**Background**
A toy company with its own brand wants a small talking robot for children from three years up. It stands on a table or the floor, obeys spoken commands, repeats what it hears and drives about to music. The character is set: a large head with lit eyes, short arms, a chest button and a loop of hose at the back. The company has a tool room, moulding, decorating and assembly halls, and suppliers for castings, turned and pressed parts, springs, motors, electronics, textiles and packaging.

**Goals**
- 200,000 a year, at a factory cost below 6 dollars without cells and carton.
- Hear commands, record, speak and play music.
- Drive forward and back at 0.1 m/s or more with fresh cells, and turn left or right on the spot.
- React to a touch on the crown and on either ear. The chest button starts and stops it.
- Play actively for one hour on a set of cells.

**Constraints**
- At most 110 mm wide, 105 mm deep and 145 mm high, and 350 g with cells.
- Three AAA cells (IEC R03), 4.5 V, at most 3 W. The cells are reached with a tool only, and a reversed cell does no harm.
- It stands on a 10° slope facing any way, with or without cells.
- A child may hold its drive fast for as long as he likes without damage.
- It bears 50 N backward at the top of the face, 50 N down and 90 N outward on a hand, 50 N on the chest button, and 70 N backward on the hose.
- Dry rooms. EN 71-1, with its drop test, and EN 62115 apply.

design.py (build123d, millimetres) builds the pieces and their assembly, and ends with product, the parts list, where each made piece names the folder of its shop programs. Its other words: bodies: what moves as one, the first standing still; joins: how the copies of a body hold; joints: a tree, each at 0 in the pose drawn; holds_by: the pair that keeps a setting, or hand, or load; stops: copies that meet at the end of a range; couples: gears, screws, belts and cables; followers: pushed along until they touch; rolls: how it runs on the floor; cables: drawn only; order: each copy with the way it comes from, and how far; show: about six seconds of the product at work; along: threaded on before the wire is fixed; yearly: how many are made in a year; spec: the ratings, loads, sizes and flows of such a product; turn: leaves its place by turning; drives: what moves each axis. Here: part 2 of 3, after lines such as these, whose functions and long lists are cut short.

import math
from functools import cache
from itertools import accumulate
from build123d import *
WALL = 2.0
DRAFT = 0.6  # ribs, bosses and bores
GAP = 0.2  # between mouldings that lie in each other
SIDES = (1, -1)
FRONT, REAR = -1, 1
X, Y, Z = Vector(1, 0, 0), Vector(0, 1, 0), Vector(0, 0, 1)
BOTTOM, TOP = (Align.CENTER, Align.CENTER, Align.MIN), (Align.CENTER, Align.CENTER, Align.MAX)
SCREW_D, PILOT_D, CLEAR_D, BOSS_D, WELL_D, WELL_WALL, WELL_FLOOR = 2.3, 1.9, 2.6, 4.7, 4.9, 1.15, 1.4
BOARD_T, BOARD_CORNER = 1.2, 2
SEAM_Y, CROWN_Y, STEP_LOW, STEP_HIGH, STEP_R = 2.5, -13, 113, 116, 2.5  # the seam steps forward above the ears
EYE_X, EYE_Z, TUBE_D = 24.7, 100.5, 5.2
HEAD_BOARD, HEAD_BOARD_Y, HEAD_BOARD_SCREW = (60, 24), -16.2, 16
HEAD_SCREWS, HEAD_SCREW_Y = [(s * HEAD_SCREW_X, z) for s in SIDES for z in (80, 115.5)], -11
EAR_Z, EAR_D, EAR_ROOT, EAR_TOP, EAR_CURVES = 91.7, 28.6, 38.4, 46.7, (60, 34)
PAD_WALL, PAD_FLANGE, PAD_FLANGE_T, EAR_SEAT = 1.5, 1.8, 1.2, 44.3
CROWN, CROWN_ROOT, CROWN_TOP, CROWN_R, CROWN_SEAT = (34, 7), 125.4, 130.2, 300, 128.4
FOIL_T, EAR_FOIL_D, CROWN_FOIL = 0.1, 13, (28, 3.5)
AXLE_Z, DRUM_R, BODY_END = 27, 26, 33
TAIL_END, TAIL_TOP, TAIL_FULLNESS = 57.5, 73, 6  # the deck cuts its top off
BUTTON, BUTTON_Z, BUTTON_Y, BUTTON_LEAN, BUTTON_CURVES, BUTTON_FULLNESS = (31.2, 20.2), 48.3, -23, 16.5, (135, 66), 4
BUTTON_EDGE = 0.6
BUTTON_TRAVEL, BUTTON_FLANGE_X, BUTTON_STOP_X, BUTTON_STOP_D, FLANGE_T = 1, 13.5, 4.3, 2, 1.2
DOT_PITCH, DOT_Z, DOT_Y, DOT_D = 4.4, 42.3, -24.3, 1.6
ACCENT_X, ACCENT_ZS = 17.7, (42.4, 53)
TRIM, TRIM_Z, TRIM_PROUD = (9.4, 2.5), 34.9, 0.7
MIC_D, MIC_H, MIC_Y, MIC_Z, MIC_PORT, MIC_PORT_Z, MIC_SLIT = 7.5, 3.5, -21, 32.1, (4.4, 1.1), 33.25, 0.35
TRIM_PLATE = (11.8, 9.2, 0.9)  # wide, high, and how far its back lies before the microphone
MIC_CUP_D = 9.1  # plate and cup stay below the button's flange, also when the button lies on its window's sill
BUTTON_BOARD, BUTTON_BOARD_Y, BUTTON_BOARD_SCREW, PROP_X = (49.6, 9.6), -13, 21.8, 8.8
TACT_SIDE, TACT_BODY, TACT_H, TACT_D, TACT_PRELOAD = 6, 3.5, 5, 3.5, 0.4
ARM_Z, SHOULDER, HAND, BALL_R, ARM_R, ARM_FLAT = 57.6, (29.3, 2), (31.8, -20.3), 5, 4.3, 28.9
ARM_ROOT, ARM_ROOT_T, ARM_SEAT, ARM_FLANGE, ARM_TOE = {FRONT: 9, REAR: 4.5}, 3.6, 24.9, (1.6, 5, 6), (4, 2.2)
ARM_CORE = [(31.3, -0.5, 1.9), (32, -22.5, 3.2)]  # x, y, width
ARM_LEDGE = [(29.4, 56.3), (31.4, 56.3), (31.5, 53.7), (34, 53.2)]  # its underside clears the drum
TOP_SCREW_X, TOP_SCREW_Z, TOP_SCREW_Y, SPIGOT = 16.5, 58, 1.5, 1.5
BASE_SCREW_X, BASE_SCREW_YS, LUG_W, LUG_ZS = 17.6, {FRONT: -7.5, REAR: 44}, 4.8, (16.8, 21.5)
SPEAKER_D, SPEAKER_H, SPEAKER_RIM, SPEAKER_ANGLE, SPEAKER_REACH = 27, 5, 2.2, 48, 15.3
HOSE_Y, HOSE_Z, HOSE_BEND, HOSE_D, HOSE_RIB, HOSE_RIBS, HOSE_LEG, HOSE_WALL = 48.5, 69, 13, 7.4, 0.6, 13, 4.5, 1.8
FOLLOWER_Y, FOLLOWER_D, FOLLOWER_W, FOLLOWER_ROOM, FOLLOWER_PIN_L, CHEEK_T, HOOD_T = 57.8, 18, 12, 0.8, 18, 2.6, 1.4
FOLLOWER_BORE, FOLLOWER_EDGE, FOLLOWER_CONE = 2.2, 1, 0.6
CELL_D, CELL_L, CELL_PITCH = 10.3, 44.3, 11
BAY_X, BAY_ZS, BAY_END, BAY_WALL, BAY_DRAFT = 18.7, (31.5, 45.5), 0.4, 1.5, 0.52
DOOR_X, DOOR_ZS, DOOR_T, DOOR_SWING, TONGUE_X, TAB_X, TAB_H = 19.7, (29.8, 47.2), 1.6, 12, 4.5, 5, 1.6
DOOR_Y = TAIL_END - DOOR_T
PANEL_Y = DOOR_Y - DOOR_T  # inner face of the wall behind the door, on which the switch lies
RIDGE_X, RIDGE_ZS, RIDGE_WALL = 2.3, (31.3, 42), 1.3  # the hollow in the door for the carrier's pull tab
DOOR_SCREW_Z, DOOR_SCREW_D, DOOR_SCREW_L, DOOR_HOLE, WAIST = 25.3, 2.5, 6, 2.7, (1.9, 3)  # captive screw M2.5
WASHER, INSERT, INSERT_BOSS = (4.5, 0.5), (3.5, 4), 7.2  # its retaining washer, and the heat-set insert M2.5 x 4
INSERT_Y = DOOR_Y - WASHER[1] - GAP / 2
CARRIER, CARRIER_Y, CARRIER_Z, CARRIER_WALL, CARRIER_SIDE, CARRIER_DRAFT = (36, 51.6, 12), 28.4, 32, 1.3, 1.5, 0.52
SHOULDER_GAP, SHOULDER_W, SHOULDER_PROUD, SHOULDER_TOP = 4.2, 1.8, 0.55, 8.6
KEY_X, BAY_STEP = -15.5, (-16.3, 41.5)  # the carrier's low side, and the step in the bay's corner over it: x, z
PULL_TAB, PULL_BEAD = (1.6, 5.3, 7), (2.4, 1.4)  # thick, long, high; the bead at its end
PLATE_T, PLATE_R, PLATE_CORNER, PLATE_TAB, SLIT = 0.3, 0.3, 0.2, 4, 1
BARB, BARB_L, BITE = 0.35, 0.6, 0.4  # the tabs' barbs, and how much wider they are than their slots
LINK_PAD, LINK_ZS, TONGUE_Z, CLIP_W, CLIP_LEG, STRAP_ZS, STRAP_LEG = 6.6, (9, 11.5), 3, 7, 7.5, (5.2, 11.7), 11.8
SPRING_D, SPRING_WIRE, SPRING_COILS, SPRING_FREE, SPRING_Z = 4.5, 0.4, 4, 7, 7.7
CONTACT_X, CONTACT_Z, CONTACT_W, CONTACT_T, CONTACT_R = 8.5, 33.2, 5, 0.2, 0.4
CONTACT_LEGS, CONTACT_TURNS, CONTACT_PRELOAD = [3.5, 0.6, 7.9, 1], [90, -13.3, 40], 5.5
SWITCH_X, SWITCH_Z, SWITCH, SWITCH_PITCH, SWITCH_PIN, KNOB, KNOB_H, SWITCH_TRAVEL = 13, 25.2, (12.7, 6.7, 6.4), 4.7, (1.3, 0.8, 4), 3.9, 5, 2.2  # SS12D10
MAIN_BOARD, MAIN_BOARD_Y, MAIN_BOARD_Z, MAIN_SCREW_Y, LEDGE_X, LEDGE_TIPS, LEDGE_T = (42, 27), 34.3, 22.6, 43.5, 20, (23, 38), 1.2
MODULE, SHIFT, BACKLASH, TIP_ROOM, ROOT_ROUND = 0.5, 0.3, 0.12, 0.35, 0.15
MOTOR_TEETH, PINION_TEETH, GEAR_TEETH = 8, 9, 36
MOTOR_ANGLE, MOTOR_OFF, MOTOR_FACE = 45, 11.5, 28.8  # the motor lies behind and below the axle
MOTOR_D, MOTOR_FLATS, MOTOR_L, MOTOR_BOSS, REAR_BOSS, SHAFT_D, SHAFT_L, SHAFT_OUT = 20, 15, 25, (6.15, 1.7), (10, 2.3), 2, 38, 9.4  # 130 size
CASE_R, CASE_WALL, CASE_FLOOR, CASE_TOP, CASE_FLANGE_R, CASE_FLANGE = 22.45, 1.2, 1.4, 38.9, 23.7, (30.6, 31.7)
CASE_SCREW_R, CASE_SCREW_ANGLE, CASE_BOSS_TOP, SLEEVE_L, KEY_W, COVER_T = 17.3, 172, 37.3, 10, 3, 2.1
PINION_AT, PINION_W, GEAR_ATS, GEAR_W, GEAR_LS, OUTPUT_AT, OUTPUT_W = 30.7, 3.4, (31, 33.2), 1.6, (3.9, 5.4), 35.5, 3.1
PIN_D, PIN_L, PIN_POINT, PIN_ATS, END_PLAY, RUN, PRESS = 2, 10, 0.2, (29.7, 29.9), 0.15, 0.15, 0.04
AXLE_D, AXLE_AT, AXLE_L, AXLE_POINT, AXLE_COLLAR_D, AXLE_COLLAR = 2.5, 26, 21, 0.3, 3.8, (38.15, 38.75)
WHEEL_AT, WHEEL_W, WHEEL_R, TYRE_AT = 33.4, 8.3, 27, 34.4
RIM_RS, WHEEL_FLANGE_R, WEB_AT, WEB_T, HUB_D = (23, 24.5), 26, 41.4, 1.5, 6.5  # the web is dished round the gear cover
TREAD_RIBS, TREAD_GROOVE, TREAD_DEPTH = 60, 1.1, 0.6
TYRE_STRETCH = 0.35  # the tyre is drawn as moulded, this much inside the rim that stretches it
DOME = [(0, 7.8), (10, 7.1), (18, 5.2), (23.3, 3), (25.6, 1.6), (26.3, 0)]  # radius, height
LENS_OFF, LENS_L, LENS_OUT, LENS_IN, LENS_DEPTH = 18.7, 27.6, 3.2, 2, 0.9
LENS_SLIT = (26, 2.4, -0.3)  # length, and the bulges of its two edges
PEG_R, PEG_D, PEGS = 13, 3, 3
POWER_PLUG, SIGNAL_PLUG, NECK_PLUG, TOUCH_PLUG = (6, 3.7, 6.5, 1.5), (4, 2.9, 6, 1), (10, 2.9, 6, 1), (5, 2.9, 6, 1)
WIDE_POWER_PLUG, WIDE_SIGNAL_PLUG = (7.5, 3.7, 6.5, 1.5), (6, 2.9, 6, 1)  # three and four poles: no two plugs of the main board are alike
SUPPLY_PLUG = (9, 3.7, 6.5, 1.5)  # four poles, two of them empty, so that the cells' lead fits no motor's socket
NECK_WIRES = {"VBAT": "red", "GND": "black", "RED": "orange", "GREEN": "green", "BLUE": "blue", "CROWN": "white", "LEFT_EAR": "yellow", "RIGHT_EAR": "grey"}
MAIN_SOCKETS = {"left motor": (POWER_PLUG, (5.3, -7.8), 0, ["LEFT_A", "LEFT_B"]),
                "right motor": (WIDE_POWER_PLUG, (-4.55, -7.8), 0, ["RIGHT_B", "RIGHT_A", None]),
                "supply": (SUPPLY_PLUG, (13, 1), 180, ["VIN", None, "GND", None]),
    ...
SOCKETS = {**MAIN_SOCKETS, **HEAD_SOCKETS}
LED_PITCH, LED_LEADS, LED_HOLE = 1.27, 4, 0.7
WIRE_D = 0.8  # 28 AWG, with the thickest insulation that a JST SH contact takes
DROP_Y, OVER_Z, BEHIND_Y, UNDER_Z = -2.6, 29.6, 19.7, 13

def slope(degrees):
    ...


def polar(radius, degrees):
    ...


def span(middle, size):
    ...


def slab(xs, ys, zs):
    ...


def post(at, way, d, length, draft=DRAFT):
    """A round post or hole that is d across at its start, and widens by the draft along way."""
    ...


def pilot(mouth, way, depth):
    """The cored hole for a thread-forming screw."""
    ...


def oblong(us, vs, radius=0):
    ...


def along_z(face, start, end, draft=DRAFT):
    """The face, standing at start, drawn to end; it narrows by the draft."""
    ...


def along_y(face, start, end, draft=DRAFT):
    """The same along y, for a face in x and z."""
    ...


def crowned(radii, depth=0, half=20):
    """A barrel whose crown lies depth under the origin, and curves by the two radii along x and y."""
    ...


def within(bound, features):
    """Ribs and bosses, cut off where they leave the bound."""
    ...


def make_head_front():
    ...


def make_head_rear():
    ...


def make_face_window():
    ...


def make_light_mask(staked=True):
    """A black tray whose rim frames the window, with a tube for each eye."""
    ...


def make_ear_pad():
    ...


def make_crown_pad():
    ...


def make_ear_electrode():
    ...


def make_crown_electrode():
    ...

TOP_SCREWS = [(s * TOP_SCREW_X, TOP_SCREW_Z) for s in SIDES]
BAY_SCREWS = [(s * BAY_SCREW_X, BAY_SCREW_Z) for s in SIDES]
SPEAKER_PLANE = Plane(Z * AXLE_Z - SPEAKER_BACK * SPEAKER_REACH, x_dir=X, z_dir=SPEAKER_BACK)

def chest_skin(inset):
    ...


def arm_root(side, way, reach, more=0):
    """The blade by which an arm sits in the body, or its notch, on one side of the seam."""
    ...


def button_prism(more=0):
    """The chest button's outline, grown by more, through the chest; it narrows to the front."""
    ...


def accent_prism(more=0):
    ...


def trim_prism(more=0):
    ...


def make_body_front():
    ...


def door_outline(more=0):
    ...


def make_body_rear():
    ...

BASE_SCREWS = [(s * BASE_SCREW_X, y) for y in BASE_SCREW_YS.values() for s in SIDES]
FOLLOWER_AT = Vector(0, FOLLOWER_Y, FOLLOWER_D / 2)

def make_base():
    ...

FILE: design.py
def make_arm(side):
    shoulder, hand = (Vector(side * x, y, ARM_Z) for x, y in (SHOULDER, HAND))
    with BuildPart() as arm:
        with Locations(shoulder, hand):
            Sphere(BALL_R, rotation=(0, 0, 90 + side * 90))
        add(post(shoulder, hand - shoulder, 2 * ARM_R, (hand - shoulder).length, 0))
        # it lies close along the chest
        corners = [(ARM_FLAT, 10), (20, 10), (20, -19), (ARM_FLAT - 2.6, -19), (ARM_FLAT, -14.5)]
        flat = Face(Wire.make_polygon(corners if side > 0 else [(-x, y) for x, y in corners[::-1]]))
        add([along_z(flat, ARM_Z + k * 6, ARM_Z, 1) for k in SIDES], mode=Mode.SUBTRACT)
        ledge = Face(Wire.make_polygon([(side * x, -14, z) for x, z in [(ARM_FLAT, ARM_Z), *ARM_LEDGE, (34, 50), (20, 50), (20, ARM_Z)]]))
        add(Solid.extrude(ledge, Y * 24), mode=Mode.SUBTRACT)
        # its root: a blade, with a flange in the seam and a bar whose toe slides behind the chest's wall
        add([arm_root(side, way, ARM_FLAT + 1) for way in SIDES])
        (thick, long, high), (toe_t, toe_l), back = ARM_FLANGE, ARM_TOE, ARM_SEAT - GAP / 2
        add(slab((side * back, side * (back - thick)), span(0, long), span(ARM_Z, high)))
        back -= GAP * 0.75
        with BuildSketch(Plane.XY.offset(ARM_Z)) as bar:
            add(oblong((side * back, side * (back - toe_t)), (-ARM_ROOT[FRONT] - toe_l, 0)))
            add(oblong((side * back, side * (back + 2)), (-ARM_ROOT[FRONT], 0)))
            fillet(bar.vertices().sort_by_distance((side * back, -ARM_ROOT[FRONT]))[0], 0.4)
        extrude(amount=(ARM_ROOT_T - 0.3) / 2, dir=Z, both=True)
        add(arm_core(side), mode=Mode.SUBTRACT)
    return arm.part


def arm_core(side, more=0):
    """The arm is cored out from below."""
    ends = [[(side * x + k * (wide + more) / 2, y + way * more / 2) for k in SIDES] for (x, y, wide), way in zip(ARM_CORE, (REAR, FRONT))]
    face = Face(Wire.make_polygon(ends[0] + ends[1][::-1]))
    return along_z(face.fillet_2d(0.9, face.vertices()), ARM_Z - 7, ARM_Z + 1.8 + more / 2)


def make_left_arm():
    return make_arm(1)


def make_right_arm():
    return make_arm(-1)


def button_face(depth=0):
    lean = Rot(90 - BUTTON_LEAN, 0, 0)
    return Pos(0, BUTTON_Y, BUTTON_Z) * lean * crowned(BUTTON_CURVES, depth)


def make_chest_button():
    plunger = BUTTON_BOARD_Y - TACT_H + TACT_PRELOAD
    with BuildPart() as button:
        add(button_prism() & button_face())
        fillet(button.faces().sort_by(Axis.Y)[0].edges(), BUTTON_EDGE)
        flange = along_y(oblong(span(0, 2 * BUTTON_FLANGE_X), span(BUTTON_Z, BUTTON[1] + 2), 2), -10, -30, 0)
        add(flange & chest_skin(WALL + 0.02))
        add(chest_skin(WALL + FLANGE_T), mode=Mode.SUBTRACT)
        add(button_prism(-PAD_WALL) & button_face(PAD_WALL + 0.2), mode=Mode.SUBTRACT)
        # the stem that presses the switch, and two stops that meet the board
        stems = [post((0, plunger, BUTTON_Z), -Y, TACT_D - 0.7, 10)]
        stems += [post((s * BUTTON_STOP_X, BUTTON_BOARD_Y - BUTTON_TRAVEL, BUTTON_Z), -Y, BUTTON_STOP_D, 15) for s in SIDES]
        add(within(button_face(1), stems))
        with Locations(*[(k * DOT_PITCH, DOT_Y, DOT_Z) for k in (-1, 0, 1)]):
            Sphere(DOT_D / 2, rotation=(90, 0, 0))
    return button.part


def make_accent(side):
    with BuildPart() as accent:
        add(accent_prism() & chest_skin(-0.3))
        flange = slab((0, side * (ACCENT_X + 1.2)), (-30, -12), (ACCENT_ZS[0] - 1, ACCENT_ZS[1] + 1))
        add(flange & chest_skin(WALL + 0.02))
        add(slab((side * (BUTTON[0] / 2 - 0.8), side * 30), (-30, -12), (30, 60)), mode=Mode.INTERSECT)
        add(chest_skin(WALL + 1), mode=Mode.SUBTRACT)
        add(button_prism(0.25), mode=Mode.SUBTRACT)
    return accent.part


def make_left_accent():
    return make_accent(1)


def make_right_accent():
    return make_accent(-1)


def make_microphone_trim():
    back = MIC_Y + MIC_H
    with BuildPart() as trim:
        add(trim_prism() & chest_skin(-TRIM_PROUD))
        plate = along_y(oblong(span(0, TRIM_PLATE[0]), span(MIC_Z, TRIM_PLATE[1]), 2), MIC_Y - TRIM_PLATE[2], -30, 0)
        add(plate & chest_skin(WALL + 0.02))
        add(post((0, back, MIC_Z), -Y, MIC_CUP_D, MIC_H + 1))
        add(post((0, back, MIC_Z), -Y, MIC_D - 0.25, MIC_H, -DRAFT), mode=Mode.SUBTRACT)  # it squeezes the rubber sleeve
        add(post((0, back, MIC_Z), -Y, MIC_D - 0.9, MIC_H + 0.8, 0), mode=Mode.SUBTRACT)
        with BuildSketch(Plane.XZ.offset(-MIC_Y)):  # sound comes in by a slit under the bar
            with Locations((0, MIC_PORT_Z)):
                SlotOverall(*MIC_PORT)
        extrude(amount=8, taper=-DRAFT, mode=Mode.SUBTRACT)
    return trim.part


def make_hose_half():
    """Half of the ribbed hose that arches from the back of the head to the tail."""
    outer, inner = HOSE_D / 2, HOSE_D / 2 - HOSE_WALL
    with BuildPart() as hose:
        with BuildSketch(Plane.XZ):
            with Locations((HOSE_BEND, 0)):
                Circle(outer)
                Circle(inner, mode=Mode.SUBTRACT)
        revolve(axis=Axis.Z, revolution_arc=180)
        with BuildSketch(Plane.XZ):
            with GridLocations(2 * HOSE_BEND, 0, 2, 1):
                Circle(outer)
                Circle(inner, mode=Mode.SUBTRACT)
        extrude(amount=HOSE_LEG)
        section = Face(Wire.make_polygon([(0, -0.9, 0.4 - outer), (0, -0.4, -outer - HOSE_RIB), (0, 0.4, -outer - HOSE_RIB), (0, 0.9, 0.4 - outer)]))
        with PolarLocations(HOSE_BEND, HOSE_RIBS, 180 / (HOSE_RIBS + 1), 180 * HOSE_RIBS / (HOSE_RIBS + 1)):
            add(Solid.revolve(section, 360, Axis.Y))
        split(bisect_by=Plane.XY)
    return hose.part


# ---------------------------------------------------------------- Supply

def ridge(more=0):
    """The hollow that the carrier's pull tab lies in, grown by more."""
    end = CARRIER_Y + CARRIER[1] / 2 + PULL_TAB[1] + 0.6 + more
    outline = lambda grown: oblong(span(0, 2 * (RIDGE_X + grown)), (RIDGE_ZS[0] - grown, RIDGE_ZS[1] + grown), 1 + grown).outer_wire()
    return Solid.make_loft([Plane.XZ.offset(-y) * outline(grown) for y, grown in ((DOOR_Y, more), (end, more - 0.15))], ruled=True)


def make_battery_door():
    """It hooks in by its tab; a washer on the screw's waist keeps the screw in it."""
    top = DOOR_ZS[1]
    with BuildPart() as door:
        add([along_y(door_outline(), DOOR_Y, TAIL_END, 2), ridge(RIDGE_WALL)])
        fillet(door.faces().sort_by(Axis.Y)[-1].edges(), 1)
        add(slab((-TAB_X, TAB_X), (DOOR_Y - 1.4, DOOR_Y), (top - 1.6, top)))
        add(slab((-TAB_X, TAB_X), (DOOR_Y - 1.4, DOOR_Y - 0.1), (top, top + TAB_H)))
        for s in SIDES:  # ribs that push the carrier home
            add(along_y(oblong(span(s * CELL_PITCH, 1.3), span(sum(BAY_ZS) / 2, 8)), DOOR_Y, CARRIER_Y + CARRIER[1] / 2))
        add([ridge(), post((0, DOOR_Y, DOOR_SCREW_Z), Y, DOOR_HOLE, DOOR_T, 0)], mode=Mode.SUBTRACT)
        with BuildSketch(Plane.XZ.offset(-TAIL_END)):  # thumb grips
            with Locations((0, sum(DOOR_ZS) / 2)), GridLocations(2 * CELL_PITCH, 2.4, 2, 3):
                SlotOverall(10, 1.2)
        extrude(amount=0.4, mode=Mode.SUBTRACT)
    return door.part


INSIDE_X, INSIDE_Y = CARRIER[0] / 2 - CARRIER_SIDE, CARRIER[1] / 2 - CARRIER_WALL  # of the carrier, at its floor
STRAP_X = CARRIER[0] / 2 + 0.05  # outer face of the strap, which runs outside the wall
CLIP_X = CONTACT_W / 2 - CONTACT_X  # inner edge of the clip
SPRING_L = 2 * (INSIDE_Y - PLATE_T) - CELL_L
CELL_Z = CARRIER_WALL + CELL_D / 2
CELL_WAYS = [(-CELL_PITCH, FRONT), (0, REAR), (CELL_PITCH, FRONT)]  # x, and the way that the plus pole points


def make_cell_carrier():
    wide, long, high = CARRIER
    with BuildPart() as carrier:
        with BuildSketch():
            RectangleRounded(wide, long, 1)
        extrude(amount=high, taper=CARRIER_DRAFT)
        spread = (high - CARRIER_WALL) * slope(CARRIER_DRAFT)
        add(along_z(oblong(span(0, 2 * (INSIDE_X + spread)), span(0, 2 * (INSIDE_Y + spread))), high, CARRIER_WALL, CARRIER_DRAFT), mode=Mode.SUBTRACT)
        with BuildSketch(Plane.XY.offset(CARRIER_WALL)):  # dividers between the cells
            with GridLocations(CELL_PITCH, 0, 2, 1):
                Rectangle(1.5, CELL_L - 8)
        extrude(amount=2.8, taper=5)
        for x, way in CELL_WAYS:  # shoulders that keep a reversed cell's flat end off the plus contact
            for s in SIDES:
                xs, ys = span(x + s * (SHOULDER_GAP + SHOULDER_W) / 2, SHOULDER_W), (way * (INSIDE_Y - PLATE_T - SHOULDER_PROUD), way * (INSIDE_Y + 0.5))
                add(along_z(oblong(xs, ys), CARRIER_WALL, SHOULDER_TOP, CARRIER_DRAFT))
        with BuildSketch():  # slots for the tabs of the contact plates
            tabs = [(x, -way) for x, way in CELL_WAYS] + CELL_WAYS[:1]
            with Locations(*[(x, way * (INSIDE_Y - PLATE_T / 2)) for x, way in tabs]):
                Rectangle(PLATE_TAB - BITE, PLATE_T)
        extrude(amount=CARRIER_WALL, mode=Mode.SUBTRACT)
        # the strap leaves by a slit behind the spring, and lies in a recess outside the wall
        add(slab((INSIDE_X - 0.5, wide), (INSIDE_Y - SLIT, INSIDE_Y + 0.1), (STRAP_ZS[0], high)), mode=Mode.SUBTRACT)
        add(along_z(oblong((STRAP_X - PLATE_T, wide), (-long, INSIDE_Y)), STRAP_ZS[0], high, -CARRIER_DRAFT), mode=Mode.SUBTRACT)
        # the other side is low, and passes under the step of the bay
        add(along_z(oblong((KEY_X, -wide), (-long, long)), SHOULDER_TOP, high, -CARRIER_DRAFT), mode=Mode.SUBTRACT)
        # the pull tab stands out of the bay when the door is off
        (thick, reach, tall), (bead_w, bead_l), end = PULL_TAB, PULL_BEAD, long / 2 + PULL_TAB[1]
        add(along_z(oblong(span(0, thick), (long / 2 - 0.5, end - bead_l / 2)), 0, tall))
        add(along_z(oblong(span(0, bead_w), (end - bead_l, end), 0.5), 0, tall))
    return carrier.part


def strip_sides(legs, turns, thick, radius):
    """The two sides of a bent strip, as the points that its straights and arcs pass. Positive turns fold it up."""
    at, heading, sides = Vector(0, thick / 2), 0, ([], [])
    def mark():
        for side, k in zip(sides, SIDES):
            side.append(at + polar(k * thick / 2, heading - 90))
    mark()
    for leg, turn in zip(legs, (*turns, 0)):
        at += polar(leg, heading)
        mark()
        for _ in range(2 if turn else 0):
            at += polar(2 * (radius + thick / 2) * math.sin(math.radians(abs(turn) / 4)), heading + turn / 4)
            heading += turn / 2
            mark()
    return sides


def strip(legs, turns, thick, radius, wide):
    """A bent strip whose first leg lies on z = 0 along x, from y = 0 to wide."""
    under, over = strip_sides(legs, turns, thick, radius)
    with BuildPart() as part:
        with BuildSketch(Plane.XZ):
            with BuildLine():
                for side in (under, over):
                    for k in range(0, len(side), 3):
                        Line(side[k], side[k + 1])
                        if k + 3 < len(side):
                            ThreePointArc(*side[k + 1:k + 4])
                Line(under[0], over[0])
                Line(under[-1], over[-1])
            make_face()
        extrude(amount=wide, dir=Y)
    return part.part


BEND_OUT = PLATE_R + PLATE_T
PAD_Y = CARRIER[1] / 2 - PRESS + PLATE_T  # the faces that the bay's contacts press on
CLIP_LEGS = [CARRIER[2] - LINK_ZS[0], CARRIER_WALL - PRESS - 2 * PLATE_R, CLIP_LEG]
STRAP_LEGS = [STRAP_LEG - BEND_OUT, INSIDE_Y + PAD_Y - 2 * BEND_OUT, STRAP_LEG - BEND_OUT]


def barbed(tip, way, wide, long):
    """The corners round a tab that runs long from its tip along way, with a barb on each edge."""
    tip, across = Vector(tip), Z.cross(way)
    edge = [(0, wide / 2 - BARB), (BARB_L, wide / 2), (BARB_L, wide / 2 - BARB), (long, wide / 2 - BARB)]
    return [tip + way * u + across * v for u, v in edge[::-1] + [(u, -v) for u, v in edge]]


LINK_TAB = barbed((CELL_PITCH / 2, 0), Y, PLATE_TAB, CARRIER_WALL)
CLIP_TAB = barbed((-LINK_ZS[0], CELL_PITCH + CLIP_X), X, PLATE_TAB, LINK_ZS[0])  # it is the first cell's plus contact
STRAP_TAB = barbed((CELL_PITCH - STRAP_X + STRAP_LEG, -STRAP_ZS[0]), Y, PLATE_TAB, STRAP_ZS[0])
CONTACT_TAB = barbed((CONTACT_LEGS[0] - 1.3, CONTACT_W / 2), X, CONTACT_W, 1.1)


def link_corners():
    """A pad for one cell's spring, a bridge over the shoulder, and a tongue for the next cell's pip."""
    pad, tongue, (under, top) = span(CELL_PITCH / 2, LINK_PAD), span(-CELL_PITCH / 2, PLATE_TAB - 2 * BARB), LINK_ZS
    return [(pad[1], CARRIER_WALL), (pad[1], top), (tongue[0], top), (tongue[0], TONGUE_Z), (tongue[1], TONGUE_Z), (tongue[1], under),
            (pad[0], under), (pad[0], CARRIER_WALL)]


def make_link_plate():
    with BuildPart() as plate:
        with BuildSketch() as blank:
            Polygon(*link_corners(), align=None)
            fillet(blank.vertices(), PLATE_CORNER)
            Polygon(*LINK_TAB, align=None)
        extrude(amount=PLATE_T, dir=Z)
    return plate.part


def make_plus_clip():
    with BuildPart() as clip:
        add(strip(CLIP_LEGS, [90, 90], PLATE_T, PLATE_R, CLIP_W))
        extrude(Face(Wire.make_polygon(CLIP_TAB)), amount=PLATE_T, dir=Z)
    return clip.part


def make_minus_strap():
    with BuildPart() as strap:
        add(strip(STRAP_LEGS, [90, 90], PLATE_T, PLATE_R, STRAP_ZS[1] - STRAP_ZS[0]))
        extrude(Face(Wire.make_polygon(STRAP_TAB)), amount=PLATE_T, dir=Z)
    return strap.part


def make_bay_contact():
    with BuildPart() as contact:
        add(strip(CONTACT_LEGS, CONTACT_TURNS, CONTACT_T, CONTACT_R, CONTACT_W))
        add(slab((0, CONTACT_TAB[0].X), (0, CONTACT_W), (0, CONTACT_T)), mode=Mode.SUBTRACT)
        with BuildSketch():  # the barbed tail, which ends in the solder tag
            Polygon(*CONTACT_TAB, align=None)
            add(oblong((0, CONTACT_TAB[0].X), (BARB, CONTACT_W - BARB)))
        extrude(amount=CONTACT_T, dir=Z)
    return contact.part


def make_cell_spring():
    with BuildPart() as spring:
        Cylinder(SPRING_D / 2, SPRING_L, align=BOTTOM)
        Cylinder(SPRING_D / 2 - SPRING_WIRE, SPRING_L, align=BOTTOM, mode=Mode.SUBTRACT)
    return spring.part


# ---------------------------------------------------------------- Drive, in its own frame: z along the axle, x toward the motor

def next_shaft(last, distance, reach):
    """The shaft that stands reach from the axle and distance from the last one."""
    turn = math.acos((last.length**2 + reach**2 - distance**2) / (2 * last.length * reach))
    return polar(reach, math.degrees(math.atan2(last.Y, last.X) + turn))


def meshed(at, turn, teeth, next_at, next_teeth):
    """The angle at which the next gear's teeth fall into the gaps of this one."""
    way = math.degrees(math.atan2(next_at.Y - at.Y, next_at.X - at.X))
    return way + 180 + (180 + (way - turn) * teeth) / next_teeth


STAGE = MODULE * (PINION_TEETH + GEAR_TEETH) / 2
MOTOR_AT = Vector(MOTOR_OFF, 0)
FIRST_AT = next_shaft(MOTOR_AT, MODULE * (MOTOR_TEETH + GEAR_TEETH) / 2, MOTOR_OFF)
SECOND_AT = next_shaft(FIRST_AT, STAGE, STAGE)
FIRST_TURN = meshed(MOTOR_AT, 0, MOTOR_TEETH, FIRST_AT, GEAR_TEETH)
SECOND_TURN = meshed(FIRST_AT, FIRST_TURN, PINION_TEETH, SECOND_AT, GEAR_TEETH)
OUTPUT_TURN = meshed(SECOND_AT, SECOND_TURN, PINION_TEETH, Vector(), GEAR_TEETH)
CASE_SCREWS = [polar(CASE_SCREW_R, CASE_SCREW_ANGLE + turn) for turn in (0, 180)]


@cache
def teeth_face(teeth, shift):
    """Involute teeth of 20 degrees with round roots; the first points along x. The backlash comes off the large gears."""
    pitch = MODULE * teeth / 2
    base, root, tip = pitch * math.cos(math.radians(20)), pitch - MODULE * (1.25 - shift), pitch + MODULE * (1 + min(shift, 0.2))
    involute = lambda r: math.tan(math.acos(base / r)) - math.acos(base / r)
    thick = MODULE * (math.pi / 2 + 2 * shift * slope(20)) - (BACKLASH if shift < 0 else 0)
    half = lambda r: math.degrees(thick / (2 * pitch) + involute(pitch) - involute(max(r, base)))
    foot = root + ROOT_ROUND
    radii = [max(base, foot) + (tip - max(base, foot)) * k / 4 for k in range(5)]
    edges = []
    for middle in (360 * k / teeth for k in range(teeth)):
        for s in SIDES:
            edges.append(Edge.make_spline([polar(r, middle + s * half(r)) for r in radii]))
            if foot < base:
                edges.append(Edge.make_line(polar(foot, middle + s * half(base)), polar(base, middle + s * half(base))))
        edges.append(Edge.make_three_point_arc(*(polar(tip, middle + k * half(tip)) for k in (-1, 0, 1))))
        gap = ((foot, half(foot)), (root, 180 / teeth), (foot, 360 / teeth - half(foot)))
        edges.append(Edge.make_three_point_arc(*(polar(r, middle + turn) for r, turn in gap)))
    return Face(Wire(edges))


def lead_in(part, d, z, size=0.25):
    """Chamfers the round edge of that diameter at that level."""
    rims = [e for e in part.edges().filter_by(GeomType.CIRCLE) if abs(e.radius - d / 2) < 0.02 and abs(e.arc_center.Z - z) < 0.01]
    chamfer(rims, size)


def make_motor_pinion():
    with BuildPart() as gear:
        extrude(teeth_face(MOTOR_TEETH, SHIFT), amount=PINION_W, dir=Z)
        Cylinder((SHAFT_D - PRESS) / 2, PINION_W, align=BOTTOM, mode=Mode.SUBTRACT)
        lead_in(gear, SHAFT_D - PRESS, 0, 0.2)
    return gear.part


def make_compound_gear(length):
    with BuildPart() as gear:
        extrude(teeth_face(GEAR_TEETH, -SHIFT), amount=GEAR_W, dir=Z)
        extrude(teeth_face(PINION_TEETH, SHIFT), amount=length, dir=Z)
        Cylinder((PIN_D + RUN) / 2, length, align=BOTTOM, mode=Mode.SUBTRACT)
        lead_in(gear, PIN_D + RUN, 0)
    return gear.part


def make_first_gear():
    return make_compound_gear(GEAR_LS[0])


def make_second_gear():
    return make_compound_gear(GEAR_LS[1])


def make_output_gear():
    with BuildPart() as gear:
        extrude(teeth_face(GEAR_TEETH, -SHIFT), amount=OUTPUT_W, dir=Z)
        Cylinder((AXLE_D - PRESS) / 2, OUTPUT_W, align=BOTTOM, mode=Mode.SUBTRACT)
        add(post(Z * (AXLE_COLLAR[0] - OUTPUT_AT), Z, AXLE_COLLAR_D + GAP, 1, 0), mode=Mode.SUBTRACT)
        lead_in(gear, AXLE_D - PRESS, AXLE_COLLAR[0] - OUTPUT_AT)
    return gear.part


def make_axle():
    """The output gear is pressed up to the collar, which takes a pull on the wheel to the cover."""
    with BuildPart() as axle:
        Cylinder(AXLE_D / 2, AXLE_L, align=BOTTOM)
        chamfer(axle.edges().filter_by(GeomType.CIRCLE), AXLE_POINT)
        add(post(Z * (AXLE_COLLAR[0] - AXLE_AT), Z, AXLE_COLLAR_D, AXLE_COLLAR[1] - AXLE_COLLAR[0], 0))
    return axle.part


def swept_by_gear(at, low):
    """The room round a large gear's tips, from that level up."""
    return post(at + Z * low, Z, MODULE * (GEAR_TEETH + 2 - 2 * SHIFT) + 2 * TIP_ROOM, 6, 0)


def can_face(more=0):
    """The section of a 130 motor, its flats square to x."""
    with BuildSketch() as sketch:
        Circle(MOTOR_D / 2 + more)
        Rectangle(MOTOR_FLATS + 2 * more, 2 * MOTOR_D, mode=Mode.INTERSECT)
    return sketch.sketch.face()


def make_gear_case():
    high, (under, over) = CASE_TOP - MOTOR_FACE, (level - MOTOR_FACE for level in CASE_FLANGE)
    inside = CASE_R - CASE_WALL
    with BuildPart() as case:
        with BuildSketch(Plane.XZ):
            Polygon((0, 0), (CASE_R - 0.05, 0), (CASE_R, under), (CASE_FLANGE_R, under), (CASE_FLANGE_R - 0.04, over), (CASE_R, over),
                    (CASE_R - 0.12, high), (inside + 0.12, high), (inside, CASE_FLOOR), (0, CASE_FLOOR), align=None)
        revolve(axis=Axis.Z)
        with BuildSketch(Plane.XY.offset(under)):  # notches for the shell's key, one for each side of the robot
            with PolarLocations(CASE_R + 2, 2, 180 - MOTOR_ANGLE, 4 * MOTOR_ANGLE):
                Rectangle(3.9, KEY_W + GAP)
        extrude(amount=over - under, mode=Mode.SUBTRACT)
        # the motor's sleeve, and the axle's inner bearing: it is open, so that an anvil backs the axle when the wheel is pressed on
        add(along_z(can_face(CASE_WALL + 0.3), 0, -SLEEVE_L).translate(MOTOR_AT))
        add(post((0, 0, AXLE_AT - MOTOR_FACE), Z, 6, MOTOR_FACE - AXLE_AT))
        add(along_z(can_face(SLEEVE_L * slope(DRAFT) + RUN / 2), -SLEEVE_L, 0).translate(MOTOR_AT), mode=Mode.SUBTRACT)
        add(post(MOTOR_AT, Z, MOTOR_BOSS[0] + RUN, CASE_FLOOR, 0), mode=Mode.SUBTRACT)
        add(post((0, 0, AXLE_AT - MOTOR_FACE), Z, AXLE_D + RUN, 6, 0), mode=Mode.SUBTRACT)
        lead_in(case, AXLE_D + RUN, CASE_FLOOR)
        for at, gear, pin in zip((FIRST_AT, SECOND_AT), GEAR_ATS, PIN_ATS):
            top = gear - END_PLAY - MOTOR_FACE
            add(post(at + Z * top, -Z, 4.2, top - 1))
            add(post(at + Z * top, -Z, PIN_D + RUN / 2, top - pin + MOTOR_FACE, 0), mode=Mode.SUBTRACT)
            lead_in(case, PIN_D + RUN / 2, top, 0.2)
        add(swept_by_gear(FIRST_AT, GEAR_ATS[0] - END_PLAY - MOTOR_FACE) & post(SECOND_AT, Z, 5, high, 0), mode=Mode.SUBTRACT)
        for at in CASE_SCREWS:
            top = CASE_BOSS_TOP - MOTOR_FACE
            add(post(at + Z * top, -Z, BOSS_D, top - 1))
            add(pilot(at + Z * top, -Z, top - 1.2), mode=Mode.SUBTRACT)
    return case.part

def make_gear_cover():
    deep, lip = CASE_BOSS_TOP - CASE_TOP, CASE_R - CASE_WALL + 0.04
    with BuildPart() as cover:
        with BuildSketch(Plane.XZ):
            hub = WEB_AT - END_PLAY - CASE_TOP
            Polygon((0, 0), (lip - 1.1, 0), (lip - 1, -1), (lip - 0.25, -1), (lip, -0.7), (lip, 0), (CASE_R - 0.06, 0),
                    (CASE_R - 0.1, COVER_T), (2.8, COVER_T), (2.7, hub), (0, hub), align=None)
        revolve(axis=Axis.Z)
        add(post((0, 0, -1), Z, AXLE_D + RUN, 6, 0), mode=Mode.SUBTRACT)
        lead_in(cover, AXLE_D + RUN, 0, 0.2)
        for at, gear, length, pin in zip((FIRST_AT, SECOND_AT), GEAR_ATS, GEAR_LS, PIN_ATS):
            low = gear + length + END_PLAY - CASE_TOP
            add(post(at + Z * low, Z, 4.2, 0.5 - low) - swept_by_gear(Vector(), OUTPUT_AT - CASE_TOP - 1))
            add(post(at + Z * low, Z, PIN_D + RUN / 2, pin + PIN_L + END_PLAY - CASE_TOP - low, 0), mode=Mode.SUBTRACT)
            lead_in(cover, PIN_D + RUN / 2, low, 0.2)
        for at in CASE_SCREWS:
            add(post(at + Z * deep, Z, WELL_D + 2 * WELL_WALL - 0.3, 0.5 - deep))
            add(post(at + Z * (deep + WELL_FLOOR), Z, WELL_D, 5), mode=Mode.SUBTRACT)
            add(post(at + Z * deep, Z, CLEAR_D, 3, 0), mode=Mode.SUBTRACT)
    return cover.part


# ---------------------------------------------------------------- Wheels

def pegs(more=0):
    """The cover's tapered pegs, from the inner face of the wheel's web."""
    return [post(polar(PEG_R, 360 * k / PEGS) + Z * (WEB_AT - WHEEL_AT - WHEEL_W), Z, PEG_D + more, 10) for k in range(PEGS)]


def make_wheel():
    (inner, outer), web, hub = RIM_RS, WEB_AT - WHEEL_AT, AXLE_AT + AXLE_L - WHEEL_AT
    bore, flange = (AXLE_D - PRESS) / 2, TYRE_AT - WHEEL_AT
    with BuildPart() as wheel:
        with BuildSketch(Plane.XZ):
            Polygon((inner, 0), (WHEEL_FLANGE_R, 0), (WHEEL_FLANGE_R, flange), (outer + 0.04, flange), (outer - 0.04, WHEEL_W - 0.4),
                    (outer - 0.2, WHEEL_W), (outer - 2, web + WEB_T), (HUB_D / 2, web + WEB_T), (HUB_D / 2 - 0.1, hub), (bore, hub),
                    (bore, web + 0.3), (bore + 0.3, web), (inner - 0.5, web), (inner - 0.1, web - 0.4), align=None)
        revolve(axis=Axis.Z)
        with BuildSketch(Plane.XY.offset(web + WEB_T)):  # sockets for the cover's pegs, tied to the hub by ribs
            with PolarLocations(PEG_R, PEGS):
                Circle(PEG_D / 2 + 1.2)
            with PolarLocations(PEG_R / 2 + 0.5, PEGS):
                Rectangle(PEG_R - 3, 1.1)
        extrude(amount=2.3)
        add([peg.translate(Z * WHEEL_W) for peg in pegs(RUN)], mode=Mode.SUBTRACT)
    return wheel.part


def make_tyre():
    wide, bore = WHEEL_AT + WHEEL_W - TYRE_AT, RIM_RS[1] - TYRE_STRETCH
    with BuildPart() as tyre:
        with BuildSketch(Plane.XZ):
            Polygon((bore, 0), (WHEEL_R - 0.4, 0), (WHEEL_R, 0.6), (WHEEL_R, wide - 0.6), (WHEEL_R - 0.4, wide), (bore, wide), align=None)
        revolve(axis=Axis.Z)
        with BuildSketch():
            with PolarLocations(WHEEL_R, TREAD_RIBS):
                Polygon((-TREAD_DEPTH, -TREAD_GROOVE / 3), (TREAD_DEPTH, -TREAD_GROOVE * 2 / 3), (TREAD_DEPTH, TREAD_GROOVE * 2 / 3),
                        (-TREAD_DEPTH, TREAD_GROOVE / 3), align=None)
        extrude(amount=wide, mode=Mode.SUBTRACT)
    return tyre.part


def dome(sink=0):
    """The wheel cover's dome, sunk by that much."""
    with BuildPart() as part:
        with BuildSketch(Plane.XZ):
            with BuildLine():
                curve = Spline(*[(r, h - sink) for r, h in DOME], tangents=((1, 0), (0.05, -1)))
                Polyline(curve @ 1, (DOME[-1][0], -5), (0, -5), curve @ 0)
            make_face()
        revolve(axis=Axis.Z)
    return part.part


def lens(length, outward, inward):
    """The lens-shaped groove in a wheel cover, or the slit in its floor."""
    with BuildSketch() as sketch:
        with BuildLine():
            for bulge in (-outward, inward):
                ThreePointArc((-LENS_OFF, length / 2), (bulge - LENS_OFF, 0), (-LENS_OFF, -length / 2))
        make_face()
        fillet(sketch.vertices(), 0.4)
    return along_z(sketch.sketch.face(), 0, 10, 0)


def make_wheel_cover():
    with BuildPart() as cover:
        add(dome())
        split(bisect_by=Plane.XY)
        add(dome(WALL), mode=Mode.SUBTRACT)
        add(lens(LENS_L, LENS_OUT, LENS_IN) - dome(LENS_DEPTH), mode=Mode.SUBTRACT)
        add(lens(*LENS_SLIT), mode=Mode.SUBTRACT)
        add(within(dome(WALL * 0.7), pegs()))
        lead_in(cover, PEG_D, WEB_AT - WHEEL_AT - WHEEL_W, 0.4)
    return cover.part


def follower_profile():
    """As headed: a cone in each face centres the drill, and leads the pin in."""
    rim, half, mouth = FOLLOWER_D / 2, FOLLOWER_W / 2, FOLLOWER_BORE / 2 + FOLLOWER_CONE
    side = [(0, half - mouth), (mouth, half), (rim - FOLLOWER_EDGE, half), (rim, half - FOLLOWER_EDGE)]
    return [(r, -z) for r, z in side] + side[::-1]


def make_follower():
    with BuildPart() as roller:
        with BuildSketch(Plane.XZ):
            Polygon(*follower_profile(), align=None)
        revolve(axis=Axis.Z)
        Cylinder(FOLLOWER_BORE / 2, FOLLOWER_W, mode=Mode.SUBTRACT)
    return roller.part


def make_follower_pin():
    return make_pin(FOLLOWER_PIN_L)


# ---------------------------------------------------------------- Boards

MAIN_HOLES = [(0, MAIN_SCREW_Y - MAIN_BOARD_Y)]
HEAD_HOLES = [(s * HEAD_BOARD_SCREW, 0) for s in SIDES]
BUTTON_HOLES = [(s * BUTTON_BOARD_SCREW, 0) for s in SIDES]
LED_HOLES = [(s * EYE_X + (k - (LED_LEADS - 1) / 2) * LED_PITCH, 0) for s in SIDES for k in range(LED_LEADS)]
BUTTON_WIRE_HOLES = [(x, 0) for x in (12, 15.6)]


def bare_board(size, screws, leads=(), lead_d=LED_HOLE):
    with BuildPart() as board:
        with BuildSketch():
            RectangleRounded(*size, BOARD_CORNER)
            for places, d in ((screws, CLEAR_D), (leads, lead_d)):
                for place in places:
                    with Locations(place):
                        Circle(d / 2, mode=Mode.SUBTRACT)
        extrude(amount=BOARD_T)
    return board.part


def make_main_board():
    return bare_board(MAIN_BOARD, MAIN_HOLES)


def make_head_board():
    return bare_board(HEAD_BOARD, HEAD_HOLES, LED_HOLES)


def make_button_board():
    return bare_board(BUTTON_BOARD, BUTTON_HOLES, BUTTON_WIRE_HOLES, 0.6)


# ---------------------------------------------------------------- Bought parts

TAG_X, TAG_Y, TAG_Z = -MOTOR_FLATS / 2 - 1.5, 3.5, 2 - MOTOR_L  # tips of the motor's solder tags


def make_motor():
    with BuildPart() as motor:
        extrude(can_face(), amount=MOTOR_L, dir=-Z)
        add([post((0, 0, 0), Z, *MOTOR_BOSS, 0), post((0, 0, -MOTOR_L), -Z, *REAR_BOSS, 0)])
        add([slab((TAG_X, 0), span(s * TAG_Y, 1.5), span(TAG_Z, 0.4)) for s in SIDES])
        add(post((0, 0, SHAFT_OUT), -Z, SHAFT_D + RUN / 2, SHAFT_L, 0), mode=Mode.SUBTRACT)
    return motor.part


def make_motor_shaft():
    with BuildPart() as shaft:
        add(post((0, 0, SHAFT_OUT), -Z, SHAFT_D, SHAFT_L, 0))
        chamfer(shaft.edges().filter_by(GeomType.CIRCLE), 0.2)
    return shaft.part


def make_motor_capacitor():
    """A ceramic disc that lies on the can, its leads on the two tags."""
    flat = -MOTOR_FLATS / 2
    with BuildPart() as part:
        add(post((flat, 0, TAG_Z + 5), -X, 4.5, 2, 0))
        for s in SIDES:
            add(slab(span(flat - 0.8, 0.5), span(s * TAG_Y, 0.5), (TAG_Z + 0.2, TAG_Z + 4.5)))
        add(slab(span(flat - 0.8, 0.5), (-TAG_Y, TAG_Y), (TAG_Z + 4, TAG_Z + 4.5)))
    return part.part


def make_speaker():
    with BuildPart() as speaker:
        with BuildSketch(Plane.XZ):
            rim = SPEAKER_D / 2
            Polygon((0, 0.6), (4.5, 1.4), (rim - 2.5, 0.5), (rim - 2.5, 0), (rim, 0), (rim, SPEAKER_RIM), (6.5, 3.2), (6, SPEAKER_H), (0, SPEAKER_H), align=None)
        revolve(axis=Axis.Z)
    return speaker.part


def make_microphone():
    with BuildPart() as microphone:
        Cylinder(MIC_D / 2, MIC_H, align=BOTTOM)
        Cylinder(1.5, 0.5, align=BOTTOM, mode=Mode.SUBTRACT)
    return microphone.part


def make_tact_switch():
    with BuildPart() as switch:
        Box(TACT_SIDE, TACT_SIDE, TACT_BODY, align=BOTTOM)
        add(post((0, 0, 0.5), Z, TACT_D + RUN, TACT_BODY, 0), mode=Mode.SUBTRACT)
    return switch.part


def make_tact_plunger():
    with BuildPart() as plunger:
        add(post((0, 0, TACT_H - TACT_PRELOAD), -Z, TACT_D, 3, 0))
    return plunger.part


def make_slide_switch():
    """Its face on z = 0, its three pins below."""
    with BuildPart() as switch:
        Box(*SWITCH, align=TOP)
        Box(KNOB + SWITCH_TRAVEL, KNOB + RUN, 2, align=TOP, mode=Mode.SUBTRACT)
        with Locations((0, 0, -SWITCH[2])), GridLocations(SWITCH_PITCH, 0, 3, 1):
            Box(*SWITCH_PIN, align=TOP)
    return switch.part


def make_switch_knob():
    with BuildPart() as knob:
        add(slab(span(0, KNOB), span(0, KNOB), (-1.95, KNOB_H)))
    return knob.part


def make_eye_lamp():
    with BuildPart() as lamp:
        Cylinder(2.5, 8.6, align=BOTTOM)
        fillet(lamp.edges().sort_by(Axis.Z)[-1], 2.45)
        Cylinder(2.9, 1, align=BOTTOM)
        with GridLocations(LED_PITCH, 0, LED_LEADS, 1):
            Box(0.45, 0.45, BOARD_T + 1, align=TOP)
    return lamp.part


def make_plug(size):
    with BuildPart() as plug:
        Box(*size[:3], align=BOTTOM)
        chamfer(plug.edges().filter_by(Axis.Z).group_by(Axis.Y)[0], 0.5)
    return plug.part


def make_cell():
    with BuildPart() as cell:
        Cylinder(CELL_D / 2, CELL_L - 1.2, align=BOTTOM)
        chamfer(cell.edges().filter_by(GeomType.CIRCLE), 0.45)
        Cylinder(1.85, CELL_L, align=BOTTOM)
    return cell.part


def make_pin(length):
    with BuildPart() as pin:
        Cylinder(PIN_D / 2, length, align=BOTTOM)
        chamfer(pin.edges().filter_by(GeomType.CIRCLE), PIN_POINT)
    return pin.part


def make_screw(d, length, head_d, head_h, point):
    """A pan head screw with a cross recess; point: length and end diameter of its tip."""
    with BuildPart() as screw:
        with BuildSketch(Plane.XZ):
            Polygon((0, -length), (point[1] / 2, -length), (d / 2, point[0] - length), (d / 2, 0), (head_d / 2, 0),
                    (head_d / 2, head_h * 0.55), (head_d / 3, head_h), (0, head_h), align=None)
        revolve(axis=Axis.Z)
        with BuildSketch(Plane.XY.offset(head_h)):
            Rectangle(d, 0.5)
            Rectangle(0.5, d)
        extrude(amount=-head_h / 2, mode=Mode.SUBTRACT)
    return screw.part


def make_tapping_screw(length):
    return make_screw(SCREW_D, length, 4.4, 1.9, (1.84, 0.5))


def make_captive_screw():
    with BuildPart() as screw:
        add(make_screw(DOOR_SCREW_D, DOOR_SCREW_L, 5, 2.1, (0.3, 1.9)))
        Cylinder(DOOR_SCREW_D, WAIST[1], align=TOP, mode=Mode.SUBTRACT)
        Cylinder(WAIST[0] / 2, WAIST[1], align=TOP)
    return screw.part


def make_ring(outer, long, bore):
    """The door's insert, and its screw's retaining washer."""
    with BuildPart() as ring:
        Cylinder(outer / 2, long, align=TOP)
        Cylinder(bore / 2, long, align=TOP, mode=Mode.SUBTRACT)
    return ring.part


# ---------------------------------------------------------------- Places

def frame(at, z_dir, x_dir=X):
    return Location(Plane(at, x_dir=x_dir, z_dir=z_dir))


TO_MOTOR = Vector(0, math.cos(math.radians(MOTOR_ANGLE)), -math.sin(math.radians(MOTOR_ANGLE)))
DRIVES = [frame((0, 0, AXLE_Z), X * s, TO_MOTOR) for s in SIDES]  # left, right
MOTORS = [drive * Pos(MOTOR_OFF, 0, MOTOR_FACE) for drive in DRIVES]
MAIN_BOARD_AT = Pos(0, MAIN_SCREW_Y, MAIN_BOARD_Z) * Rot(-DRAFT, 0, 0) * Pos(0, MAIN_BOARD_Y - MAIN_SCREW_Y, 0)  # against its drafted ledges
HEAD_BOARD_AT = frame((0, HEAD_BOARD_Y, EYE_Z), Y, -X)
BUTTON_BOARD_AT = frame((0, BUTTON_BOARD_Y + BOARD_T, BUTTON_Z), -Y)
CARRIER_AT = Pos(0, CARRIER_Y, CARRIER_Z)
SWITCH_AT = frame((SWITCH_X, PANEL_Y, SWITCH_Z), Y)
CONTACT_TAIL = Vector(0, BAY_END - CONTACT_LEGS[0] - CONTACT_R, CONTACT_Z - CONTACT_T / 2)


def on_board(socket):
    """A socket's place in its board's frame; those of the main board hang under it."""
    _, at, turn, _ = SOCKETS[socket]
    return Pos(*at) * Rot(0, 0, turn) * (Rot(180, 0, 0) if socket in MAIN_SOCKETS else Pos(0, 0, BOARD_T))


def pin_on_board(socket, net):
    """Where the lead of that net leaves the plug; pin 1 lies toward the socket's -x."""
    (_, _, high, pitch), _, _, nets = SOCKETS[socket]
    return on_board(socket) * Pos((nets.index(net) - (len(nets) - 1) / 2) * pitch, 0, high)


def board_of(socket):
    return MAIN_BOARD_AT if socket in MAIN_SOCKETS else HEAD_BOARD_AT


def plugs(size):
    return [board_of(socket) * on_board(socket) for socket, (plug, *_) in SOCKETS.items() if plug == size]


if __name__ == "__main__":
    ear_pad, ear_electrode, hose_half = make_ear_pad(), make_ear_electrode(), make_hose_half()
    gear_case, gear_cover, motor, motor_shaft, capacitor = make_gear_case(), make_gear_cover(), make_motor(), make_motor_shaft(), make_motor_capacitor()
    pinion, first_gear, second_gear, output_gear = make_motor_pinion(), make_first_gear(), make_second_gear(), make_output_gear()
    axle, gear_pin = make_axle(), make_pin(PIN_L)
    wheel, tyre, wheel_cover = make_wheel(), make_tyre(), make_wheel_cover()
    cell, cell_spring, link_plate, bay_contact, eye_lamp = make_cell(), make_cell_spring(), make_link_plate(), make_bay_contact(), make_eye_lamp()
    neck_plug, touch_plug = make_plug(NECK_PLUG), make_plug(TOUCH_PLUG)
    long_screw, screw, short_screw = make_tapping_screw(16), make_tapping_screw(8), make_tapping_screw(6)
    assembly = Compound(children=[
        Location() * make_body_front(),  # Body front-1
        Location() * make_body_rear(),  # Body rear-1
        Location() * make_base(),  # Base-1
        Location() * make_left_arm(),  # Left arm-1
        Location() * make_right_arm(),  # Right arm-1
        Location() * make_chest_button(),  # Chest button-1
        Location() * make_left_accent(),  # Left accent-1
        Location() * make_right_accent(),  # Right accent-1
        Location() * make_microphone_trim(),  # Microphone trim-1
        frame((0, MIC_Y, MIC_Z), Y) * make_microphone(),  # Microphone-1
        SPEAKER_PLANE.location * make_speaker(),  # Speaker-1
        frame(FOLLOWER_AT, X, Y) * make_follower(),  # Follower-1
        frame(FOLLOWER_AT - X * FOLLOWER_PIN_L / 2, X, Y) * make_follower_pin(),  # Follower pin-1
        *[frame((0, HOSE_Y, HOSE_Z), X * s, -Z * s) * hose_half for s in SIDES],  # Hose half
        Location() * make_head_front(),  # Head front-1
        Location() * make_head_rear(),  # Head rear-1
        Location() * make_face_window(),  # Face window-1
        Location() * make_light_mask(),  # Light mask-1
        *[frame((s * EAR_ROOT, SEAM_Y, EAR_Z), X * s, Y) * ear_pad for s in SIDES],  # Ear pad
        *[frame((s * EAR_SEAT, SEAM_Y, EAR_Z), -X * s, Y) * ear_electrode for s in SIDES],  # Ear electrode
        Pos(0, CROWN_Y, CROWN_ROOT) * make_crown_pad(),  # Crown pad-1
        Pos(0, CROWN_Y, CROWN_SEAT - FOIL_T) * make_crown_electrode(),  # Crown electrode-1
        HEAD_BOARD_AT * make_head_board(),  # Head board-1
        *[frame((s * EYE_X, HEAD_BOARD_Y, EYE_Z), -Y) * eye_lamp for s in SIDES],  # Eye lamp
        *[place * touch_plug for place in plugs(TOUCH_PLUG)],  # Touch plug
        MAIN_BOARD_AT * make_main_board(),  # Main board-1
        *[place * neck_plug for place in plugs(NECK_PLUG)],  # Neck plug
        plugs(POWER_PLUG)[0] * make_plug(POWER_PLUG),  # Power plug-1
        plugs(WIDE_POWER_PLUG)[0] * make_plug(WIDE_POWER_PLUG),  # Wide power plug-1
        plugs(SUPPLY_PLUG)[0] * make_plug(SUPPLY_PLUG),  # Supply plug-1
        plugs(SIGNAL_PLUG)[0] * make_plug(SIGNAL_PLUG),  # Signal plug-1
        plugs(WIDE_SIGNAL_PLUG)[0] * make_plug(WIDE_SIGNAL_PLUG),  # Wide signal plug-1
        BUTTON_BOARD_AT * make_button_board(),  # Button board-1
        BUTTON_BOARD_AT * Pos(0, 0, BOARD_T) * make_tact_switch(),  # Tact switch-1
        BUTTON_BOARD_AT * Pos(0, 0, BOARD_T) * make_tact_plunger(),  # Tact plunger-1
        SWITCH_AT * make_slide_switch(),  # Power switch-1
        SWITCH_AT * Pos(-SWITCH_TRAVEL / 2, 0, 0) * make_switch_knob(),  # Switch knob-1
        *[frame(CONTACT_TAIL + X * (s * CONTACT_X + CONTACT_W / 2), Z, Y) * bay_contact for s in SIDES],  # Bay contact
        CARRIER_AT * make_cell_carrier(),  # Cell carrier-1
        *[CARRIER_AT * frame((s * CELL_PITCH / 2, y, 0), Y, -X) * link_plate for s, y in zip(SIDES, (-INSIDE_Y, INSIDE_Y - PLATE_T))],  # Link plate
        CARRIER_AT * frame((CLIP_X, PLATE_T - INSIDE_Y, LINK_ZS[0]), -Y, Z) * make_plus_clip(),  # Plus clip-1
        CARRIER_AT * frame((STRAP_X - STRAP_LEG, INSIDE_Y, STRAP_ZS[0]), -Y) * make_minus_strap(),  # Minus strap-1
        *[CARRIER_AT * frame((x, way * (PLATE_T - INSIDE_Y), SPRING_Z), Y * way) * cell_spring for x, way in CELL_WAYS],  # Cell spring
        *[CARRIER_AT * frame((x, way * (PLATE_T + SPRING_L - INSIDE_Y), CELL_Z), Y * way) * cell for x, way in CELL_WAYS],  # Cell
        Location() * make_battery_door(),  # Battery door-1
        frame((0, INSERT_Y, DOOR_SCREW_Z), Y) * make_ring(*INSERT, DOOR_SCREW_D),  # Door insert-1
        frame((0, INSERT_Y, DOOR_SCREW_Z), -Y) * make_ring(*WASHER, WAIST[0] + GAP),  # Retaining washer-1
        frame((0, TAIL_END, DOOR_SCREW_Z), Y) * make_captive_screw(),  # Door screw-1
        *[drive * Pos(0, 0, MOTOR_FACE) * gear_case for drive in DRIVES],  # Gear case
        *[drive * Pos(0, 0, CASE_TOP) * gear_cover for drive in DRIVES],  # Gear cover
        *[place * motor for place in MOTORS],  # Motor
        *[place * motor_shaft for place in MOTORS],  # Motor shaft
        *[place * capacitor for place in MOTORS],  # Motor capacitor
        *[drive * Pos(MOTOR_OFF, 0, PINION_AT) * pinion for drive in DRIVES],  # Motor pinion
        *[drive * Pos(FIRST_AT + Z * GEAR_ATS[0]) * Rot(0, 0, FIRST_TURN) * first_gear for drive in DRIVES],  # First gear
        *[drive * Pos(SECOND_AT + Z * GEAR_ATS[1]) * Rot(0, 0, SECOND_TURN) * second_gear for drive in DRIVES],  # Second gear
        *[drive * Pos(at + Z * level) * gear_pin for drive in DRIVES for at, level in zip((FIRST_AT, SECOND_AT), PIN_ATS)],  # Gear pin
        *[drive * Pos(0, 0, OUTPUT_AT) * Rot(0, 0, OUTPUT_TURN) * output_gear for drive in DRIVES],  # Output gear
        *[drive * Pos(0, 0, AXLE_AT) * axle for drive in DRIVES],  # Axle
        *[drive * Pos(0, 0, WHEEL_AT) * wheel for drive in DRIVES],  # Wheel
        *[drive * Pos(0, 0, TYRE_AT) * tyre for drive in DRIVES],  # Tyre
        *[drive * Pos(0, 0, WHEEL_AT + WHEEL_W) * wheel_cover for drive in DRIVES],  # Wheel cover
        *[drive * Pos(at + Z * (CASE_BOSS_TOP + WELL_FLOOR)) * screw for drive in DRIVES for at in CASE_SCREWS],  # Case screw
        *[frame((x, HEAD_SCREW_Y + WELL_FLOOR, z), Y) * screw for x, z in HEAD_SCREWS],  # Head screw
        *[frame((x, TOP_SCREW_Y + WELL_FLOOR, z), Y) * screw for x, z in TOP_SCREWS],  # Body screw
        *[frame((x, BAY_END, z), Y) * long_screw for x, z in BAY_SCREWS],  # Bay screw
        *[frame((x, y, LUG_ZS[0] - WELL_FLOOR), -Z) * short_screw for x, y in BASE_SCREWS],  # Base screw
        *[HEAD_BOARD_AT * Pos(x, y, BOARD_T) * short_screw for x, y in HEAD_HOLES],  # Board screw
        *[BUTTON_BOARD_AT * frame((x, y, 0), -Z) * short_screw for x, y in BUTTON_HOLES],  # Board screw
        *[MAIN_BOARD_AT * frame((x, y, 0), -Z) * short_screw for x, y in MAIN_HOLES],  # Board screw
    ])


# ---------------------------------------------------------------- Wiring

def wire(colour, *corners):
    """A wire through the corners, which it rounds by a little over three diameters."""
    corners = [Vector(c) for c in corners]
    ways = [(b - a).normalized() for a, b in zip(corners, corners[1:])]
    points = [(corners[0], ways[0])]
    for corner, before, after in zip(corners[1:], ways, ways[1:]):
        reach = 3.2 * WIRE_D * slope(before.get_angle(after) / 2)
        points += [(corner - before * reach, before), (corner + after * reach, after)]
    points.append((corners[-1], ways[-1]))
    return {"d": WIRE_D, "finish": f"{colour} plastic", "through": [["chassis", list(p), list(way)] for p, way in points]}


def pin(socket, net):
    return (board_of(socket) * pin_on_board(socket, net)).position


def down_to(end, high=OVER_Z):
    """The last corners of a lead: down between motor and main board, back under the board, and up into its plug."""
    return (end.X, BEHIND_Y, high), (end.X, BEHIND_Y, UNDER_Z), (end.X, end.Y, UNDER_Z), end


def supply_leads():
    """Plus goes from the clip's contact to the switch's middle pin, and on from the pin that the knob closes; minus comes from the strap's."""
    plus, minus = (Vector(s * CONTACT_X, DROP_Y, CONTACT_TAIL.Z) for s in (-1, 1))
    middle, on = (Vector(SWITCH_X + k * SWITCH_PITCH, PANEL_Y - SWITCH[2] - SWITCH_PIN[2], SWITCH_Z) for k in (0, 1))
    vin, ground, clear = pin("supply", "VIN"), pin("supply", "GND"), OVER_Z - 2
    lane = (vin.X + ground.X) / 2  # plus comes down beside minus, clear of the button's leads
    return [wire("red", plus, (plus.X, DROP_Y, OVER_Z), (plus.X, 23, OVER_Z), (middle.X, 33, clear), middle - Y * 4, middle),
            wire("red", on, on - Y * 4, (on.X, 34, clear), (lane, 26, clear), (lane, BEHIND_Y, clear), (lane, BEHIND_Y, UNDER_Z),
                 (vin.X, vin.Y, UNDER_Z), vin),
            wire("black", minus, (minus.X, DROP_Y, OVER_Z), (minus.X, 4, OVER_Z), (ground.X, 12, OVER_Z), *down_to(ground))]


def motor_leads(place, side):
    """Both leads climb along the can's flat."""
    tags = sorted(((place * Pos(TAG_X, k * TAG_Y, TAG_Z)).position for k in SIDES), key=lambda p: p.Z)
    ends = [pin(f"{side} motor", f"{side.upper()}_{pole}") for pole in "AB"]
    return [wire(colour, tag, (end.X, tag.Y + OVER_Z - tag.Z, OVER_Z), *down_to(end)) for colour, tag, end in zip(("red", "blue"), tags, ends)]


def head_leads():
    leads = []
    for net, colour in NECK_WIRES.items():
        top, end = pin("body", net), pin("head", net)
        leads.append(wire(colour, top, (top.X, DROP_Y + 0.3, top.Z), (end.X, DROP_Y + 0.3, OVER_Z), *down_to(end)))
    crown = pin("electrodes", "CROWN_PAD")
    leads.append(wire("green", crown, (0, -4, crown.Z), (0, -4, 116), (0, CROWN_Y, 121), (0, CROWN_Y, CROWN_SEAT - FOIL_T)))
    for s, net in zip(SIDES, ("LEFT_PAD", "RIGHT_PAD")):
        ear = pin("electrodes", net)
        leads.append(wire("green", ear, (ear.X, SEAM_Y, ear.Z), (s * 30, SEAM_Y, EAR_Z), (s * (EAR_SEAT - FOIL_T), SEAM_Y, EAR_Z)))
    return leads


def chest_leads():
    leads, behind = [], BUTTON_BOARD_Y + BOARD_T + WIRE_D / 2
    for k, net in zip((-1, 1), ("MIC", "GND")):
        end, y = pin("microphone", net), -13 + k / 2
        leads.append(wire("white", (k, MIC_Y + MIC_H, MIC_Z), (k, y, OVER_Z), (end.X, y, OVER_Z), *down_to(end)))
    for (x, _), net in zip(BUTTON_WIRE_HOLES, ("BUTTON", "GND")):
        end = pin("button", net)
        wide = end.X + 2.2  # round the bay screw's boss
        leads.append(wire("orange", (x, behind, BUTTON_Z), (x, behind, 44), (wide, behind, 38), (wide, behind, OVER_Z), (end.X, 0, OVER_Z), *down_to(end)))
    return leads


def speaker_leads():
    """They pass under a motor and lie in a loop on the base, so that they reach their socket while the base is held aside."""
    leads = []
    for k, net in zip((-1, 1), ("SPEAKER_A", "SPEAKER_B")):
        end, x, loop = pin("speaker", net), 9 + k / 2, 42 + k / 2
        tag, lip = (SPEAKER_PLANE.from_local_coords((x, v, w)) for v, w in ((0, 2.9), (14.5, 3.3)))
        leads.append(wire("yellow", tag, lip, (x, 9, 8.1), (x, 19, 11), (x, loop, 11), (end.X, loop, 11), (end.X, end.Y, 11), end))
    return leads
